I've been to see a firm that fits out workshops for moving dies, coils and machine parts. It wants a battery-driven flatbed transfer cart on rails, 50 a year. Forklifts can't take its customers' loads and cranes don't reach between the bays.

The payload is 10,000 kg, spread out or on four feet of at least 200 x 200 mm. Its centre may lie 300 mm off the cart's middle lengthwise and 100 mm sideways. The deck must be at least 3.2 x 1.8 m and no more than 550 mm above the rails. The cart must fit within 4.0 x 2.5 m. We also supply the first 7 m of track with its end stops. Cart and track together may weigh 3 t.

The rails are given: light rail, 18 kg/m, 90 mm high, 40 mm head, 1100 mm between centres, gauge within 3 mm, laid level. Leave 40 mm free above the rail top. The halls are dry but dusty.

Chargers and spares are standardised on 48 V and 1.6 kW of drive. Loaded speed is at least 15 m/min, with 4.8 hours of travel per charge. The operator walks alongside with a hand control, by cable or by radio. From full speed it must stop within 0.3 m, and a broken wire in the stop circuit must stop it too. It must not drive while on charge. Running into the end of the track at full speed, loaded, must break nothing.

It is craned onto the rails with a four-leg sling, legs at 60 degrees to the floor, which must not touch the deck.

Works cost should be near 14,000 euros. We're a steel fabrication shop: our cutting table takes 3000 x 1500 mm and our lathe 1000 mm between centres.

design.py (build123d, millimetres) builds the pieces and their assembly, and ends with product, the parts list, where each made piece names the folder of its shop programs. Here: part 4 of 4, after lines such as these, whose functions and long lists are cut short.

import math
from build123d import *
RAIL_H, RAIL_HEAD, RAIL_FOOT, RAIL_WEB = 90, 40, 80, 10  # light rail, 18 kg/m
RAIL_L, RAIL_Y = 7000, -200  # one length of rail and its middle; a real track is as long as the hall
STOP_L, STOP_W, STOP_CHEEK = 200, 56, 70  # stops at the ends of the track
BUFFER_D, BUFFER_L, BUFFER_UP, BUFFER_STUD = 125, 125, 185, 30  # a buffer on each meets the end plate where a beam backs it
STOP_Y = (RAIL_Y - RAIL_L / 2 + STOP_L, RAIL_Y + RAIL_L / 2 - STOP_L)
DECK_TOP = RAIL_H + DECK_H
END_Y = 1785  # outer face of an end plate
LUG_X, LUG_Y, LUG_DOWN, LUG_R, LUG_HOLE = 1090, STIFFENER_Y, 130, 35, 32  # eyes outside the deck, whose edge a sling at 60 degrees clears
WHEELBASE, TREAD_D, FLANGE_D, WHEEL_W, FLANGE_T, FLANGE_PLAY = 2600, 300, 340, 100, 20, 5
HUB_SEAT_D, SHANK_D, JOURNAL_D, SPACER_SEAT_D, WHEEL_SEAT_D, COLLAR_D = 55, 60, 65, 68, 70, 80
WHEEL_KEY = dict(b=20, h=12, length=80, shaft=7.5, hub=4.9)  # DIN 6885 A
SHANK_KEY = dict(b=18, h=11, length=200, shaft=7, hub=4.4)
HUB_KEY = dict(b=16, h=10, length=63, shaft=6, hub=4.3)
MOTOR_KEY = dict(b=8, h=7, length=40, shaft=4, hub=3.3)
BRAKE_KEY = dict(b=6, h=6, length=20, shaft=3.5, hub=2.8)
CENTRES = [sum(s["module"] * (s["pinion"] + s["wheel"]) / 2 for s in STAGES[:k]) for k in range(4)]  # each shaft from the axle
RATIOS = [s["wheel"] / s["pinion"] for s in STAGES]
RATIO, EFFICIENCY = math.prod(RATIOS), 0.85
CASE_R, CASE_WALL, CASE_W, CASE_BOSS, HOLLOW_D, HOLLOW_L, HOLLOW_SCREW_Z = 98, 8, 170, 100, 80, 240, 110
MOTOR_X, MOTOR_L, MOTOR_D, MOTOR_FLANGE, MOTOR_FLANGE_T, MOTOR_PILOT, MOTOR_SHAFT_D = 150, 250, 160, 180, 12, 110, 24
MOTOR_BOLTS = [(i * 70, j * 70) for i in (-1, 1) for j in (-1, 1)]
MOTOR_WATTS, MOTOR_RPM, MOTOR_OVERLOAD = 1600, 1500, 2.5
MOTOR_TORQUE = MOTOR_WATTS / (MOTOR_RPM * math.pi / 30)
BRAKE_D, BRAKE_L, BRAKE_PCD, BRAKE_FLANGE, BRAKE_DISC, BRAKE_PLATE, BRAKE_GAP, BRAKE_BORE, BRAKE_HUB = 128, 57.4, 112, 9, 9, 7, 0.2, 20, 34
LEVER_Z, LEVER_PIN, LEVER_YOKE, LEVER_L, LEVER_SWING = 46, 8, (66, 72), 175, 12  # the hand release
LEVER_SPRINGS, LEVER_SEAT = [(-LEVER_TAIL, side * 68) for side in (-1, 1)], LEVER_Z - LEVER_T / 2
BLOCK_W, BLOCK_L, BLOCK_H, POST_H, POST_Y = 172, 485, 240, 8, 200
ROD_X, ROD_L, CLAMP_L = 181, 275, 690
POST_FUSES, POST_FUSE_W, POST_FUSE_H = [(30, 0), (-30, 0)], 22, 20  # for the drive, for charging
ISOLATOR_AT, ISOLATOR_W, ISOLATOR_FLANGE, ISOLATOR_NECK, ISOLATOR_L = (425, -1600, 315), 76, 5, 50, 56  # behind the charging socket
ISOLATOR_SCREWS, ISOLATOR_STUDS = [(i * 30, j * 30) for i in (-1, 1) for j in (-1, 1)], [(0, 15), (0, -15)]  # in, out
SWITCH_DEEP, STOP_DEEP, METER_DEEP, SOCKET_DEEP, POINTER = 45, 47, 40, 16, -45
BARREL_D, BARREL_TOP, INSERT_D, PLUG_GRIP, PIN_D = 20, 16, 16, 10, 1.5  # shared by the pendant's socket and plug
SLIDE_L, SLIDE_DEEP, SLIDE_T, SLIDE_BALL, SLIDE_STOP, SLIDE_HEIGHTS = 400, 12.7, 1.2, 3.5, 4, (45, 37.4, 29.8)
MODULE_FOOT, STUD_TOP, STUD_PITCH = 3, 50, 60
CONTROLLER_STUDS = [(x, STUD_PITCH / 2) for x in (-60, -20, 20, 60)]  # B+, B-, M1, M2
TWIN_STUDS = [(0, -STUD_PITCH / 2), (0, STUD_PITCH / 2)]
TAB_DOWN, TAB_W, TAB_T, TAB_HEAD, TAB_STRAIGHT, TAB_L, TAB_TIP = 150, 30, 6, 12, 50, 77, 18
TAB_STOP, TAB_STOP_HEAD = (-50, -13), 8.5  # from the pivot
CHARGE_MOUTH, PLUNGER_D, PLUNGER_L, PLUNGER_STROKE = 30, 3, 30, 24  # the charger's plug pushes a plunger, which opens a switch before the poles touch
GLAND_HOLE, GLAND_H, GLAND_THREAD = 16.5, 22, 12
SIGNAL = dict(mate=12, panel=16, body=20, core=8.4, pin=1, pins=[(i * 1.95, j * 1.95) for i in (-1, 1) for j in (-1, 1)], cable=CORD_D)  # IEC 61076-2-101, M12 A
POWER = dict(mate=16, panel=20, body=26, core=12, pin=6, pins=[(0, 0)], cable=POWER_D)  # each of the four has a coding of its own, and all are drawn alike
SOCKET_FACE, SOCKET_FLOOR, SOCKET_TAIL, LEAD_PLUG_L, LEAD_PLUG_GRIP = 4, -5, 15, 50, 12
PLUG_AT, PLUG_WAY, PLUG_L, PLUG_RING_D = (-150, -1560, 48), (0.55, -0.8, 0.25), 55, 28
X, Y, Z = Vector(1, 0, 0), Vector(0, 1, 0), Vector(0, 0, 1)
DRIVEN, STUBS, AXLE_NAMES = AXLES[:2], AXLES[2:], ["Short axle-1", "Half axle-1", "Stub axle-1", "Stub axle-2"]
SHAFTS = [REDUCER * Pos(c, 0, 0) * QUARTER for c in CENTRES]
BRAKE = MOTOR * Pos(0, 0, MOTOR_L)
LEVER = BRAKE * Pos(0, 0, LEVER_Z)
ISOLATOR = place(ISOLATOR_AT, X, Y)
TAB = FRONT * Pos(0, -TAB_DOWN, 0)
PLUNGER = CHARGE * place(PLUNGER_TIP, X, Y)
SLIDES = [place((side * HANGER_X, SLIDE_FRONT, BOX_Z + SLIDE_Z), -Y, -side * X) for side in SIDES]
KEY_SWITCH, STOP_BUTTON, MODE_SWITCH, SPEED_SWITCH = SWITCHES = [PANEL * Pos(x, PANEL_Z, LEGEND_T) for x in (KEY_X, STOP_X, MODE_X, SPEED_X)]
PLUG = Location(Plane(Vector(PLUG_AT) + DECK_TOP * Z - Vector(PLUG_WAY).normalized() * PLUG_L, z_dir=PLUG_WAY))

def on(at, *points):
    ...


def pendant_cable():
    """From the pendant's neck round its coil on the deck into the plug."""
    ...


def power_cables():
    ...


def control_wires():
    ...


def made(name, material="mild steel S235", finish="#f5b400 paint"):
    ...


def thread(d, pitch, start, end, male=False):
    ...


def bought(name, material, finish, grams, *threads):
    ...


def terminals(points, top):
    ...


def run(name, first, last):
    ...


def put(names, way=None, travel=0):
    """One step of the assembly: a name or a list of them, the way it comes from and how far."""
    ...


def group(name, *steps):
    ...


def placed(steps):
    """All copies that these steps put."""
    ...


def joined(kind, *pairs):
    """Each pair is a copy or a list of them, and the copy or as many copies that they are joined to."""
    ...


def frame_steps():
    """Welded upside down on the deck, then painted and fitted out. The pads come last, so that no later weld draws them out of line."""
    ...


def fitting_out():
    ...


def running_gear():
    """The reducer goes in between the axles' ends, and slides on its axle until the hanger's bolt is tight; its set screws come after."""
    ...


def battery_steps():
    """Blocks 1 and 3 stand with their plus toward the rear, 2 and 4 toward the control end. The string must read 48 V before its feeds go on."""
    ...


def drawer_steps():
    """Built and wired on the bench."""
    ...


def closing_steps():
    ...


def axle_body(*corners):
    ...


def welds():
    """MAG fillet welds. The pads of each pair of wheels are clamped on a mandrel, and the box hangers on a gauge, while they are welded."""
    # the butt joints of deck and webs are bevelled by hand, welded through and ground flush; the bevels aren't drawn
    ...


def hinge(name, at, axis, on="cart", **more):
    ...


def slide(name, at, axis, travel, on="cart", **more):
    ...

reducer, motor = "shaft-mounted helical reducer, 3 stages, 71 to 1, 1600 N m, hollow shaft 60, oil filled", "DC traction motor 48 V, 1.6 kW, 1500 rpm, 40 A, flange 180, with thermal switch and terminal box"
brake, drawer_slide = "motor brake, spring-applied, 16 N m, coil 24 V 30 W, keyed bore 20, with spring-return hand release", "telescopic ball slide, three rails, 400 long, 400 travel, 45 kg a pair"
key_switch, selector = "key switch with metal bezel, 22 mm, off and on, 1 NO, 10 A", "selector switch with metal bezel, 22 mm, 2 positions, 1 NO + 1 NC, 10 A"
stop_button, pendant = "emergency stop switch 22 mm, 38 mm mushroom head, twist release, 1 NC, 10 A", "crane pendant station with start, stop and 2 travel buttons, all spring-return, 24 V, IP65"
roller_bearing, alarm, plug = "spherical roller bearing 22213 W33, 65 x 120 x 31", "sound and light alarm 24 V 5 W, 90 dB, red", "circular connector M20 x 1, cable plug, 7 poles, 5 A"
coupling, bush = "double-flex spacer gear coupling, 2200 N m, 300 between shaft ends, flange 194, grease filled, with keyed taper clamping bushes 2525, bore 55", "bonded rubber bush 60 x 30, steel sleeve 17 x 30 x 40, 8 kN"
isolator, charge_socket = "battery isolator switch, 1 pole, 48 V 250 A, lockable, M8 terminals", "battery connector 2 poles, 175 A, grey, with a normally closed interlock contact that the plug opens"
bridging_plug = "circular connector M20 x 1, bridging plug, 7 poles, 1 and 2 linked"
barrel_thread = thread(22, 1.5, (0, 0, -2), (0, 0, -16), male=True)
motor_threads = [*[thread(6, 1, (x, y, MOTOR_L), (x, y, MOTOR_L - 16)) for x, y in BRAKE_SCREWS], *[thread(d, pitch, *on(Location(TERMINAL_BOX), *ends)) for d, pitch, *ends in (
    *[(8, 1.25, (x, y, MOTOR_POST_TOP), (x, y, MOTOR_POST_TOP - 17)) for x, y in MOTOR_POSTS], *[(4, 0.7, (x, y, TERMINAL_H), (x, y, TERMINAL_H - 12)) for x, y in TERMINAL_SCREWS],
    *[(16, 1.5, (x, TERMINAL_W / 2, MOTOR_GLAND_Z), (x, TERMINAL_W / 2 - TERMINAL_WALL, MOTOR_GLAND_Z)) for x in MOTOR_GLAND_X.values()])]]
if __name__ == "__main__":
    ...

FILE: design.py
    track = [put(run("Rail", 1, 2)), put(run("Wheel stop", 1, 2), -Y, STOP_L + 20), put(run("Wheel stop", 3, 4), Y, STOP_L + 20),
             put(run("Stop bolt", 1, 4), -X, 90), put(run("Stop nut", 1, 4), X, 30), put(run("Stop bolt", 5, 8), X, 90), put(run("Stop nut", 5, 8), -X, 30),
             put(run("Buffer", 1, 2), Y, 40), put(run("Buffer", 3, 4), -Y, 40)]
    lead_plugs = [*run("Power plug", 1, 4), *run("Signal plug", 1, 3)]
    order = [*track, group("chassis", *frame_steps(), *fitting_out(), *running_gear()), put("@chassis", Z, 400), *battery_steps(),
             group("drawer", *drawer_steps()), put("@drawer", -Y, 480), put(lead_plugs, Y, 20), *closing_steps()]
    knobs = {"key": ["Key switch barrel-1", "Spare key-1"], "stop button": ["Stop button head-1"], "mode selector": ["Selector handle-1"], "speed selector": ["Selector handle-2"]}
    drive_line = ["Reducer output-1", "Shank key-1", *[copy for name in ("Set screw", "Hub key", "Taper bush", "Coupling hub", "Coupling sleeve") for copy in run(name, 1, 2)],
                  *run("Taper screw", 1, 4), "Coupling spacer-1", *run("Coupling bolt", 1, 12), *run("Coupling nut", 1, 12)]
    moving = {"drive axle": [*axle_body(1, 2), *drive_line], "right idler": axle_body(3), "left idler": axle_body(4), "third shaft": ["Reducer third shaft-1"], "second shaft": ["Reducer second shaft-1"],
              "motor": ["Reducer input-1", "Motor rotor-1", "Motor key-1", "Brake key-1", "Brake disc-1"], "brake release": ["Brake lever-1"], "isolator": ["Isolator knob-1"], "charge interlock": ["Charging plunger-1"],
              "tab": ["Tab-1"], "plug": ["Pendant plug-1", "Plug insert-1"], "right slide": ["Slide middle rail-1"], "left slide": ["Slide middle rail-2"],
              "drawer": [*[name for name in placed(drawer_steps()) if name not in sum(knobs.values(), [])], *lead_plugs], **knobs}
    travel = [STOP_Y[0] + BUFFER_L + END_Y, STOP_Y[1] - BUFFER_L - END_Y]
    stop_angle, stop_side = math.degrees(math.atan2(*[-v for v in TAB_STOP])), math.degrees(math.asin((TAB_W + TAB_STOP_HEAD) / 2 / math.hypot(*TAB_STOP)))
    tab_range = [stop_side - stop_angle, 360 - stop_angle - stop_side]
    axle_torque, per_degree = round(MOTOR_TORQUE * RATIO * EFFICIENCY), math.pi * TREAD_D / 360

    product = {
        "name": "KPX-10T battery rail transfer cart",
        "yearly": 50,
        "pieces": {
            **{name: piece for welded in ("Deck front", "Deck middle", "Deck rear", "Hatch", "Hatch rib", "Hatch bar", "Hatch pocket", "Hatch ledge", "Deck stiffener", "Beam web", "Diaphragm", "Beam sole", "Cross beam", "End plate front", "End plate rear", "Rib", "Skirt", "Housing pad",
                                          "Lifting lug", "Torque hanger", "Box hanger right", "Box hanger left", "Tray bearer", "Battery tray", "Gland plate", "Alarm bracket", "Socket bracket", "Isolator bracket", "Battery clamp") for name, piece in made(welded).items()},
            **made("Tab", finish="#1c5fb0 paint"), **made("Conduit", finish="dark grey paint"),
            **made("Wheel", "alloy steel 42CrMo4", "#7a1f1a paint"), **made("Half axle", "steel C45", "steel"), **made("Short axle", "steel C45", "steel"), **made("Stub axle", "steel C45", "steel"), **made("Wheel spacer", "steel C45", "steel"), **made("Housing shim", finish="blackened steel"),
            **made("Bearing housing", "cast steel", "dark grey paint"), **made("Wheel cover", finish="blackened steel"), **made("Shank cover", finish="blackened steel"), **made("End cap", finish="blackened steel"), **made("Inner cap", finish="blackened steel"),
            **made("Control box", "steel DC01", "#c9cbc4 paint"), **made("Box side", "steel DC01", "#c9cbc4 paint"), **made("Box lid", "steel DC01", "#c9cbc4 paint"), **made("Mounting plate", "galvanised steel DX51D", "zinc steel"), **made("Relay board", "FR4", "green"),

            "Rail": bought("light rail 18 kg/m, 7 m", "rail steel", "#5a4a40 paint", 126000),
            "Wheel stop": bought("bolt-on buffer stop for 18 kg/m rail", "cast steel", "dark grey paint", 13500, thread(12, 1.75, (0, 0, BUFFER_UP), (0, BUFFER_STUD + 5, BUFFER_UP))),
            "Buffer": bought("cellular polyurethane crane buffer 125 x 125, stud M12, 800 J", "polyurethane foam", "black rubber", 1000, thread(12, 1.75, (0, 0, 0), (0, 0, -BUFFER_STUD), male=True)),
            "Bearing outer ring": bought(roller_bearing, "bearing steel 100Cr6", "ground steel", 560),
            "Bearing inner ring": bought(roller_bearing, "bearing steel 100Cr6", "ground steel", 950),
            "Wheel seal": bought("rotary shaft seal 80 x 100 x 10, type A, nbr", "rubber", "black rubber", 62),
            "Shank seal": bought("rotary shaft seal 60 x 80 x 8, type A, nbr", "rubber", "black rubber", 39),
            "Circlip": bought("shaft circlip DIN 471 65 x 2.5, groove 62 x 2.65", "spring steel", "blackened spring steel", 21) | {"flexible": True},
            **{name: bought("parallel key DIN6885 A {b} x {h} x {length}, steel C45".format(**key), "steel C45", "steel", grams)
               for name, key, grams in (("Wheel key", WHEEL_KEY, 143), ("Shank key", SHANK_KEY, 304), ("Hub key", HUB_KEY, 75), ("Motor key", MOTOR_KEY, 17), ("Brake key", BRAKE_KEY, 5))},
            "Grease nipple": bought("straight cone grease nipple, thread M8 x 1", "steel", "zinc steel", 4, thread(8, 1, (0, 0, 0), (0, 0, -5.5), male=True)),
            "Housing bolt": bought("hex flange bolt M16 x 50, serrated, class 8.8, zinc plated, DIN 6921", "steel, class 8.8", "zinc steel", 128, thread(16, 2, (0, 0, -12), (0, 0, -50), male=True)),
            "Coupling hub": bought(coupling, "steel C45", "blackened steel", 2600),
            "Coupling sleeve": bought(coupling, "steel C45", "blackened steel", 3320),
            "Coupling spacer": bought(coupling, "steel", "blackened steel", 10100),
            "Taper bush": bought(coupling, "cast iron", "blackened steel", 1200),
            "Taper screw": bought(coupling, "steel", "blackened steel", 23),
            "Torque bush": bought(bush, "rubber", "black rubber", 75),
            "Bush sleeve": bought(bush, "steel", "zinc steel", 150),
            "Reducer case": bought(reducer, "cast iron", "#3d5a78 paint", 37000, *[thread(10, 1.5, (CENTRES[-1] + x, y, MOTOR_X), (CENTRES[-1] + x, y, MOTOR_X - 22)) for x, y in MOTOR_BOLTS]),
            "Reducer output": bought(reducer, "case-hardened steel", "steel", 13200, *[thread(10, 1.5, (0, HOLLOW_D / 2, z), (0, SHANK_D / 2, z)) for z in (-HOLLOW_SCREW_Z, HOLLOW_SCREW_Z)]),
            "Reducer third shaft": bought(reducer, "case-hardened steel", "steel", 7300),
            "Reducer second shaft": bought(reducer, "case-hardened steel", "steel", 3500),
            "Reducer input": bought(reducer, "case-hardened steel", "steel", 1300),
            "Motor stator": bought(motor, "steel", "#3d5a78 paint", 18000, *motor_threads),
            "Terminal lid": bought(motor, "aluminium", "#3d5a78 paint", 135),
            "Motor rotor": bought(motor, "steel", "steel", 8500),
            "Brake body": bought(brake, "mild steel S235", "zinc steel", 2574),
            "Brake plate": bought(brake, "mild steel S235", "nitrided grey steel", 626),
            "Brake disc": bought(brake, "steel hub, aluminium disc with linings", "black linings", 255),
            "Brake lever": bought(brake, "mild steel S235", "zinc steel", 330),
            "Lever spring": bought(brake, "spring steel", "zinc steel", 2.7),
            "Isolator body": bought(isolator, "pa6", "black plastic", 380, *terminals(ISOLATOR_STUDS, ISOLATOR_L)),
            "Isolator knob": bought(isolator, "pa6", "red plastic", 25),
            "Battery": bought("lead-acid traction battery 12 V 160 Ah, sealed, M8 terminals, two handles", "lead and ABS", "dark grey plastic", 48000, *terminals([(0, -POST_Y), (0, POST_Y)], BLOCK_H + POST_H)),
            "Cable lug": bought("insulated ring terminal 16 mm2, M8", "copper, tinned", "tin", 12),
            "Charge lug": bought("insulated ring terminal 6 mm2, M8", "copper, tinned", "tin", 7),
            "Terminal bolt": bought("battery terminal bolt M8 x 16 with insulated head", "steel", "black plastic", 15, thread(8, 1.25, (0, 0, 0), (0, 0, -16), male=True)),
            "Post fuse": bought("insulated twin fuse holder for a battery post, 80 V, cube fuses 125 A and 30 A", "copper and pa6", "red plastic", 110, *terminals(POST_FUSES, POST_FUSE_H)),
            "Motor controller": bought("DC motor controller 48 V, limited to 100 A, four quadrants, two set speeds with ramps, key input with precharge, outputs for contactor and brake, cut-outs for stall, welded contactor, low voltage and heat", "aluminium", "black anodised aluminium", 1700, *terminals(CONTROLLER_STUDS, STUD_TOP)),
            "Contactor": bought("DC contactor 48 V 125 A, coil 24 V 10 W", "pa6", "black plastic", 480, *terminals(TWIN_STUDS, STUD_TOP)),
            "Fuse block": bought("fuse block 80 V with 100 A fuse and 5 A fused tap", "pa6", "black plastic", 220, *terminals(TWIN_STUDS, STUD_TOP)),
            "Converter": bought("DC-DC converter 48 V to 24 V, 100 W", "aluminium", "aluminium", 380),
            "Radio receiver": bought("radio remote receiver 24 V 3 W, 4 relay outputs", "ABS", "yellow plastic", 250),
            "Aerial": bought("puck aerial 433 MHz, 46 x 15, stud M16 x 1.5, with its coaxial lead", "ABS", "black plastic", 45, thread(16, 1.5, (0, 0, 0), (0, 0, -GLAND_THREAD), male=True)),
            "Battery meter": bought("battery meter 48 V with hour counter, 52 mm", "ABS", "black plastic", 80, thread(52, 1.5, (0, 0, -2), (0, 0, 6 - METER_DEEP), male=True)),
            "Meter nut": bought("battery meter 48 V with hour counter, 52 mm", "pa6", "black plastic", 6, thread(52, 1.5, (0, 0, 0), (0, 0, 5))),
            "Legend plate": bought("legend plate for 22 mm switches, 30 x 44", "ABS", "black plastic", 2),
            "Switch nut": bought("ring nut M22 x 1.5 for panel switches", "pa6", "grey plastic", 2.5, thread(22, 1.5, (0, 0, 0), (0, 0, 5))),
            "Key switch head": bought(key_switch, "pa6", "chrome", 12, barrel_thread),
            "Key switch barrel": bought(key_switch, "zinc alloy", "chrome", 24),
            "Key switch contacts": bought(key_switch, "pa6", "grey plastic", 20),
            "Spare key": bought("spare key on a split ring", "steel", "nickel", 8),
            "Stop button body": bought(stop_button, "pa6", "black plastic", 14, barrel_thread),
            "Stop button head": bought(stop_button, "pa6", "red plastic", 14),
            "Stop button contacts": bought(stop_button, "pa6", "grey plastic", 17),
            "Selector head": bought(selector, "pa6", "chrome", 12, barrel_thread),
            "Selector handle": bought(selector, "pa6", "black plastic", 7),
            "Selector contacts": bought(selector, "pa6", "grey plastic", 31),
            **{name: piece for kind, size, pitch, rating, grams in (("Signal", SIGNAL, 1, "M12 A, 4 pins, 250 V, 4 A", 21), ("Power", POWER, 1, "M16, 1 pin, coded, touch-proof, 120 A, for 16 mm2", 40)) for name, piece in {
                f"{kind} socket": bought(f"circular connector {rating}, panel socket", "brass and pa66", "nickel", grams,
                                         thread(size["panel"], 1.5, (0, 0, 0), (0, 0, -SOCKET_TAIL), male=True), thread(size["mate"], pitch, (0, 0, SOCKET_FACE), (0, 0, SOCKET_FLOOR))),
                f"{kind} plug": bought(f"circular connector {rating}, cable plug", "brass and pa66", "black plastic", grams, thread(size["mate"], pitch, (0, 0, SOCKET_FACE), (0, 0, SOCKET_FLOOR + 0.5), male=True))}.items()},
            "Power socket nut": bought("locknut M20 x 1.5, nylon", "pa6", "black plastic", 1.3, thread(POWER["panel"], 1.5, (0, 0, 0), (0, 0, 5))),
            "Lid gasket": bought("self-adhesive EPDM foam tape 10 x 5", "foam", "black rubber", 12),
            "Pendant socket": bought("circular connector M20 x 1, flanged panel socket, 7 poles, 5 A", "zinc alloy", "black paint", 30, thread(BARREL_D, 1, (0, 0, BARREL_TOP), (0, 0, 4), male=True)),
            "Bridging ring": bought(bridging_plug, "brass", "nickel", 13, thread(BARREL_D, 1, (0, 0, BARREL_TOP - PLUG_GRIP), (0, 0, BARREL_TOP))),
            "Bridging insert": bought(bridging_plug, "pa6", "black plastic", 3),
            "Pendant plug": bought(plug, "zinc alloy", "black plastic", 50),
            "Plug insert": bought(plug, "pa6", "#2f6fb5 plastic", 3),
            "Pendant case": bought(pendant, "ABS", "#f4581c plastic", 320),
            "Pendant boot": bought(pendant, "rubber", "black rubber", 16),
            "Pendant start button": bought(pendant, "ABS", "dark green plastic", 2),
            "Pendant stop button": bought(pendant, "ABS", "red plastic", 4),
            "Pendant travel button": bought(pendant, "ABS", "white plastic", 4),
            "Alarm base": bought(alarm, "ABS", "#b0201c plastic", 300),
            "Alarm lens": bought(alarm, "PC", "#d02820 plastic", 70),
            "Charging socket": bought(charge_socket, "PC", "light grey plastic", 190),
            "Charging plunger": bought(charge_socket, "pa6", "black plastic", 0.3),
            "Slide fixed rail": bought(drawer_slide, "zinc steel", "zinc steel", 215),
            "Slide middle rail": bought(drawer_slide, "zinc steel", "zinc steel", 203),
            "Slide moving rail": bought(drawer_slide, "zinc steel", "zinc steel", 162),
            "Slide catch": bought(drawer_slide, "pa6", "black plastic", 1) | {"flexible": True},
            "Slide screw": bought("wafer head screw M4 x 6", "steel", "zinc steel", 1, thread(4, 0.7, (0, 0, 0), (0, 0, -6), male=True)),
            "Gland": bought("cable gland M16 x 1.5, long thread, cable 4.5 to 10 mm, nylon, IP68", "pa6", "black plastic", 7, thread(16, 1.5, (0, 0, 0), (0, 0, -GLAND_THREAD), male=True)),
            "Gland nut": bought("locknut M16 x 1.5 for cable glands, nylon", "pa6", "black plastic", 1.3, thread(16, 1.5, (0, 0, 0), (0, 0, 5))),
            "Conduit clip": bought("P-clip 32 mm, band 15 wide, steel, M6", "zinc steel", "zinc steel", 25),
            "Conduit bush": bought("push-on end bush with grip ribs for 32 mm steel conduit", "pa6", "black plastic", 4),
            "Cable clip": bought("P-clip 20 mm, band 15 wide, plastic-coated steel, M6", "zinc steel", "black plastic", 16),
            "Tab pivot": bought("shoulder screw 8 x 7, M6, button head", "steel", "zinc steel", 8, thread(6, 1, (0, 0, 0), (0, 0, -9), male=True)),
            "Tab stop": {"bought": "ISO4762 M5x10", "finish": "zinc steel"},
            "Tab shim": bought("shim ring 8 x 14 x 0.2, steel, DIN 988", "steel strip, cold rolled", "steel", 0.16),
            **{name: {"bought": size} for name, size in {
                "Cover screw": "ISO4017 M8x25", "Motor bolt": "ISO4017 M10x30", "Clip bolt": "ISO4017 M6x12", "Hanger bolt": "ISO4017 M16x90", "Hanger washer": "ISO7089 M16",
                "Hanger nut": "ISO7040 M16", "Stop bolt": "ISO4017 M16x80", "Stop nut": "ISO7040 M16", "Brake screw": "ISO4762 M6x70", "Socket screw": "ISO4762 M5x35", "Lid screw": "ISO7380 M4x8", "Hatch screw": "ISO10642 M8x20",
                "Set screw": "ISO4026 M10x10", "Module screw": "ISO7045 M4x8", "Small screw": "ISO7045 M3x6", "Alarm screw": "ISO7045 M4x16", "Clinch nut": "CLINCH M4", "Plate standoff": "STANDOFF M4x10",
                "Coupling bolt": "ISO4017 M10x45", "Coupling nut": "ISO7040 M10", "Isolator screw": "ISO4762 M5x12", "Terminal lid screw": "ISO7045 M4x12", "Tab washer": "DIN137 M8",
                "Board standoff": "STANDOFF M3x10", "Clamp rod": f"ROD M8x{ROD_L}", "Rod nut": "ISO4032 M8", "Clamp nut": "ISO7040 M8", "Socket nut": "CLINCH M3"}.items()},
        },
        "bodies": {"track": placed(track), "cart": [name for name in placed(order[len(track):]) if name not in sum(moving.values(), [])], **moving},
        # cover, set, motor, brake, hatch, slide and tab screws are set with thread locker, which has no join of its own
        "joins": [
            *welds(),
            *joined("press", (run("Wheel", 1, 4), AXLE_NAMES), (run("Wheel spacer", 1, 4), AXLE_NAMES), (run("Bearing inner ring", 1, 8), sorted(2 * AXLE_NAMES, key=AXLE_NAMES.index)),
                    (run("Wheel seal", 1, 8), run("Wheel cover", 1, 8)), (run("Shank seal", 1, 2), run("Shank cover", 1, 2)), ("Torque bush-1", "Reducer case-1"), (run("Conduit bush", 1, 2), "Conduit-1"),
                    (run("Clinch nut", 1, 5), "Box side-1"), (run("Clinch nut", 6, 10), "Box side-2"), ([*run("Socket nut", 1, 4), *run("Plate standoff", 1, 4)], "Control box-1"), (run("Board standoff", 1, 6), "Mounting plate-1")),
            # the contact blocks latch onto their barrels, as sold
            *joined("press", (["Key switch contacts-1", "Stop button contacts-1", *run("Selector contacts", 1, 2)], ["Key switch head-1", "Stop button body-1", *run("Selector head", 1, 2)])),
            *joined("clamp", (run("Conduit clip", 1, 5), "Conduit-1"), (run("Taper bush", 1, 2), AXLE_NAMES[:2])),
            ["Lid gasket-1", "Box lid-1", "glue"], ["Spare key-1", "Key switch barrel-1", "linked"], ["Pendant case-1", "Deck front-1", "rests"],
        ],
        "joints": [
            {**slide("travel", Pos(0, 0, RAIL_H), Y, travel, on="track", lifts_off=True), "moves": "cart"},
            hinge("drive axle", DRIVEN[0], X), hinge("right idler", STUBS[0], X), hinge("left idler", STUBS[1], X),
            hinge("third shaft", SHAFTS[1], X), hinge("second shaft", SHAFTS[2], X), hinge("motor", SHAFTS[3], X),
            hinge("brake release", LEVER, -Z, range=[0, LEVER_SWING], holds_by="hand"),
            hinge("isolator", ISOLATOR, -Y, range=[0, 90], holds_by=["Isolator knob-1", "Isolator body-1"]),
            slide("charge interlock", PLUNGER, Y, [0, PLUNGER_STROKE], holds_by="load"),  # the charger's plug moves it
            hinge("tab", TAB, -Y, range=tab_range, holds_by=["Tab washer-1", "Tab-1"]),
            *[slide(name, at, -Y, [0, SLIDE_L / 2], on, after={"tab": tab_range[1]}) for name, at, on in (("right slide", SLIDES[0], "cart"), ("left slide", SLIDES[1], "cart"), ("drawer", SLIDES[1], "left slide"))],
            hinge("plug", PLUG, PLUG_WAY, slack=True),  # it hangs free on the pendant's cable, and takes the bridging plug's place on the panel's socket for use
            hinge("key", KEY_SWITCH, -Y, "drawer", range=[-90, 0], holds_by=["Key switch barrel-1", "Key switch head-1"]),
            slide("stop button", STOP_BUTTON, Y, [0, 5], "drawer", holds_by=["Stop button head-1", "Stop button body-1"]),  # it latches, and a twist frees it
            *[hinge(name, at, -Y, "drawer", range=[0, 90], holds_by=[f"Selector handle-{n}", f"Selector head-{n}"]) for n, name, at in ((1, "mode selector", MODE_SWITCH), (2, "speed selector", SPEED_SWITCH))],
        ],
        "stops": [
            {"joint": "travel", "at": travel[0], "between": ["End plate front-1", "Buffer-1"]}, {"joint": "travel", "at": travel[1], "between": ["End plate rear-1", "Buffer-3"]},
            *[{"joint": "tab", "at": end, "between": ["Tab-1", "Tab stop-1"]} for end in tab_range],
            {"joint": "brake release", "at": 0, "between": ["Brake lever-1", "Brake body-1"]},
        ],
        "springs": [{"copy": f"Lever spring-{n}", "from": ["cart", *on(BRAKE, (x, y, BRAKE_FLANGE))], "to": ["brake release", *on(BRAKE, (x, y, LEVER_SEAT))]} for n, (x, y) in enumerate(LEVER_SPRINGS, 1)],
        "couples": [  # the cart's weight presses the wheels on the rails
            {"follows": "travel", "drive": "drive axle", "ratio": -per_degree, "between": ["Rail-1", "Wheel-1"], "friction": True},
            *[{"follows": name, "drive": "travel", "ratio": -1 / per_degree, "between": [f"Wheel-{n + 2}", f"Rail-{n}"], "friction": True} for n, name in ((1, "right idler"), (2, "left idler"))],
            {"follows": "third shaft", "drive": "drive axle", "ratio": -RATIOS[0], "between": ["Reducer third shaft-1", "Reducer output-1"], "unit": True},
            {"follows": "second shaft", "drive": "third shaft", "ratio": -RATIOS[1], "between": ["Reducer second shaft-1", "Reducer third shaft-1"], "unit": True},
            {"follows": "motor", "drive": "second shaft", "ratio": -RATIOS[2], "between": ["Reducer input-1", "Reducer second shaft-1"], "unit": True},
        ],
        "drives": [{"joint": "drive axle", "by": ["Motor stator-1", "Motor rotor-1"], "rated": axle_torque, "peak": MOTOR_OVERLOAD * axle_torque, "speed": round(6 * MOTOR_RPM / RATIO), "brake": True}],
        "tools": [{"on": "Deck middle-1", "at": [0, 0, DECK_TOP], "payload_kg": 10000}],
        # Electrics
        # 48 V, 100 A, insulated from the frame: four batteries in series, 125 A fuse on the plus post, isolator, 100 A fuse, contactor, controller, motor (40 A rated, 100 A peak), on 16 mm2.
        # 48 V, 20 A: the charging socket, across the batteries through the 30 A fuse on the plus post, on 6 mm2. The charger stands in the hall.
        # 48 V, 5 A: the fuse block's tap, through the key switch to the meter, the converter and the controller's key input, which precharges its capacitors, on 1.5 mm2.
        # 24 V, 4 A: the converter, through the stop button to the relay board, on 1.5 mm2. Its enable relay holds itself after a start, and drops at any stop. The board's terminals:
        #   motor: 4 cores, for the brake (1.25 A) and the motor's thermal switch; charge: 2 cores to the charging socket's interlock; pendant: 6 cores to its socket.
        #   Thermal switch, interlock and the pendant's stop (or the bridging plug) are closed contacts in one series loop that feeds the selector. No relay bridges any of them, so an open core or pin stops the cart in either mode;
        #   mode: the selector that feeds either the pendant's buttons or the radio; radio: 6 cores to the receiver (0.1 A), whose coaxial lead goes to the aerial; alarm: 2 cores (0.2 A), live while a travel button is held;
        #   drive: 6 cores, with enable, forward and reverse to the controller, and back from it the outputs for contactor and brake, which it feeds from enable. It closes the contactor once precharged, and sets the brake after ramping down or at a fault;
        #   coil: the contactor (0.4 A). The speed selector closes the controller's slow input.
        "cables": [*power_cables(), *control_wires(), pendant_cable()],
        "order": order,  # lugs are crimped on the bench; each lead's bare end goes through glands and conduit into its plug, with the isolator off
        "show": [
            {"move": {"key": -90}, "seconds": 0.3}, {"move": {"drive axle": -300}, "seconds": 2.4, "steady": True}, {"move": {"drive axle": 0}, "seconds": 2.4, "steady": True},
            {"move": {"key": 0, "tab": tab_range[1]}, "seconds": 0.6}, {"move": dict.fromkeys(("right slide", "left slide", "drawer"), SLIDE_L / 2), "seconds": 0.8},
        ],
        "carries": [{"on": ["Deck front-1", "Deck middle-1", "Deck rear-1", "Hatch-1"], "newtons": 98100}],  # spread over the deck, or on four feet of at least 200 x 200
        "stands": False, "mounted": run("Rail", 1, 2),
        "spec": {"size": [2 * (LUG_X + LUG_R), RAIL_L, None], "grams": 2700000, "volts": 48, "watts": MOTOR_WATTS, "run_hours": 4.8},
    }
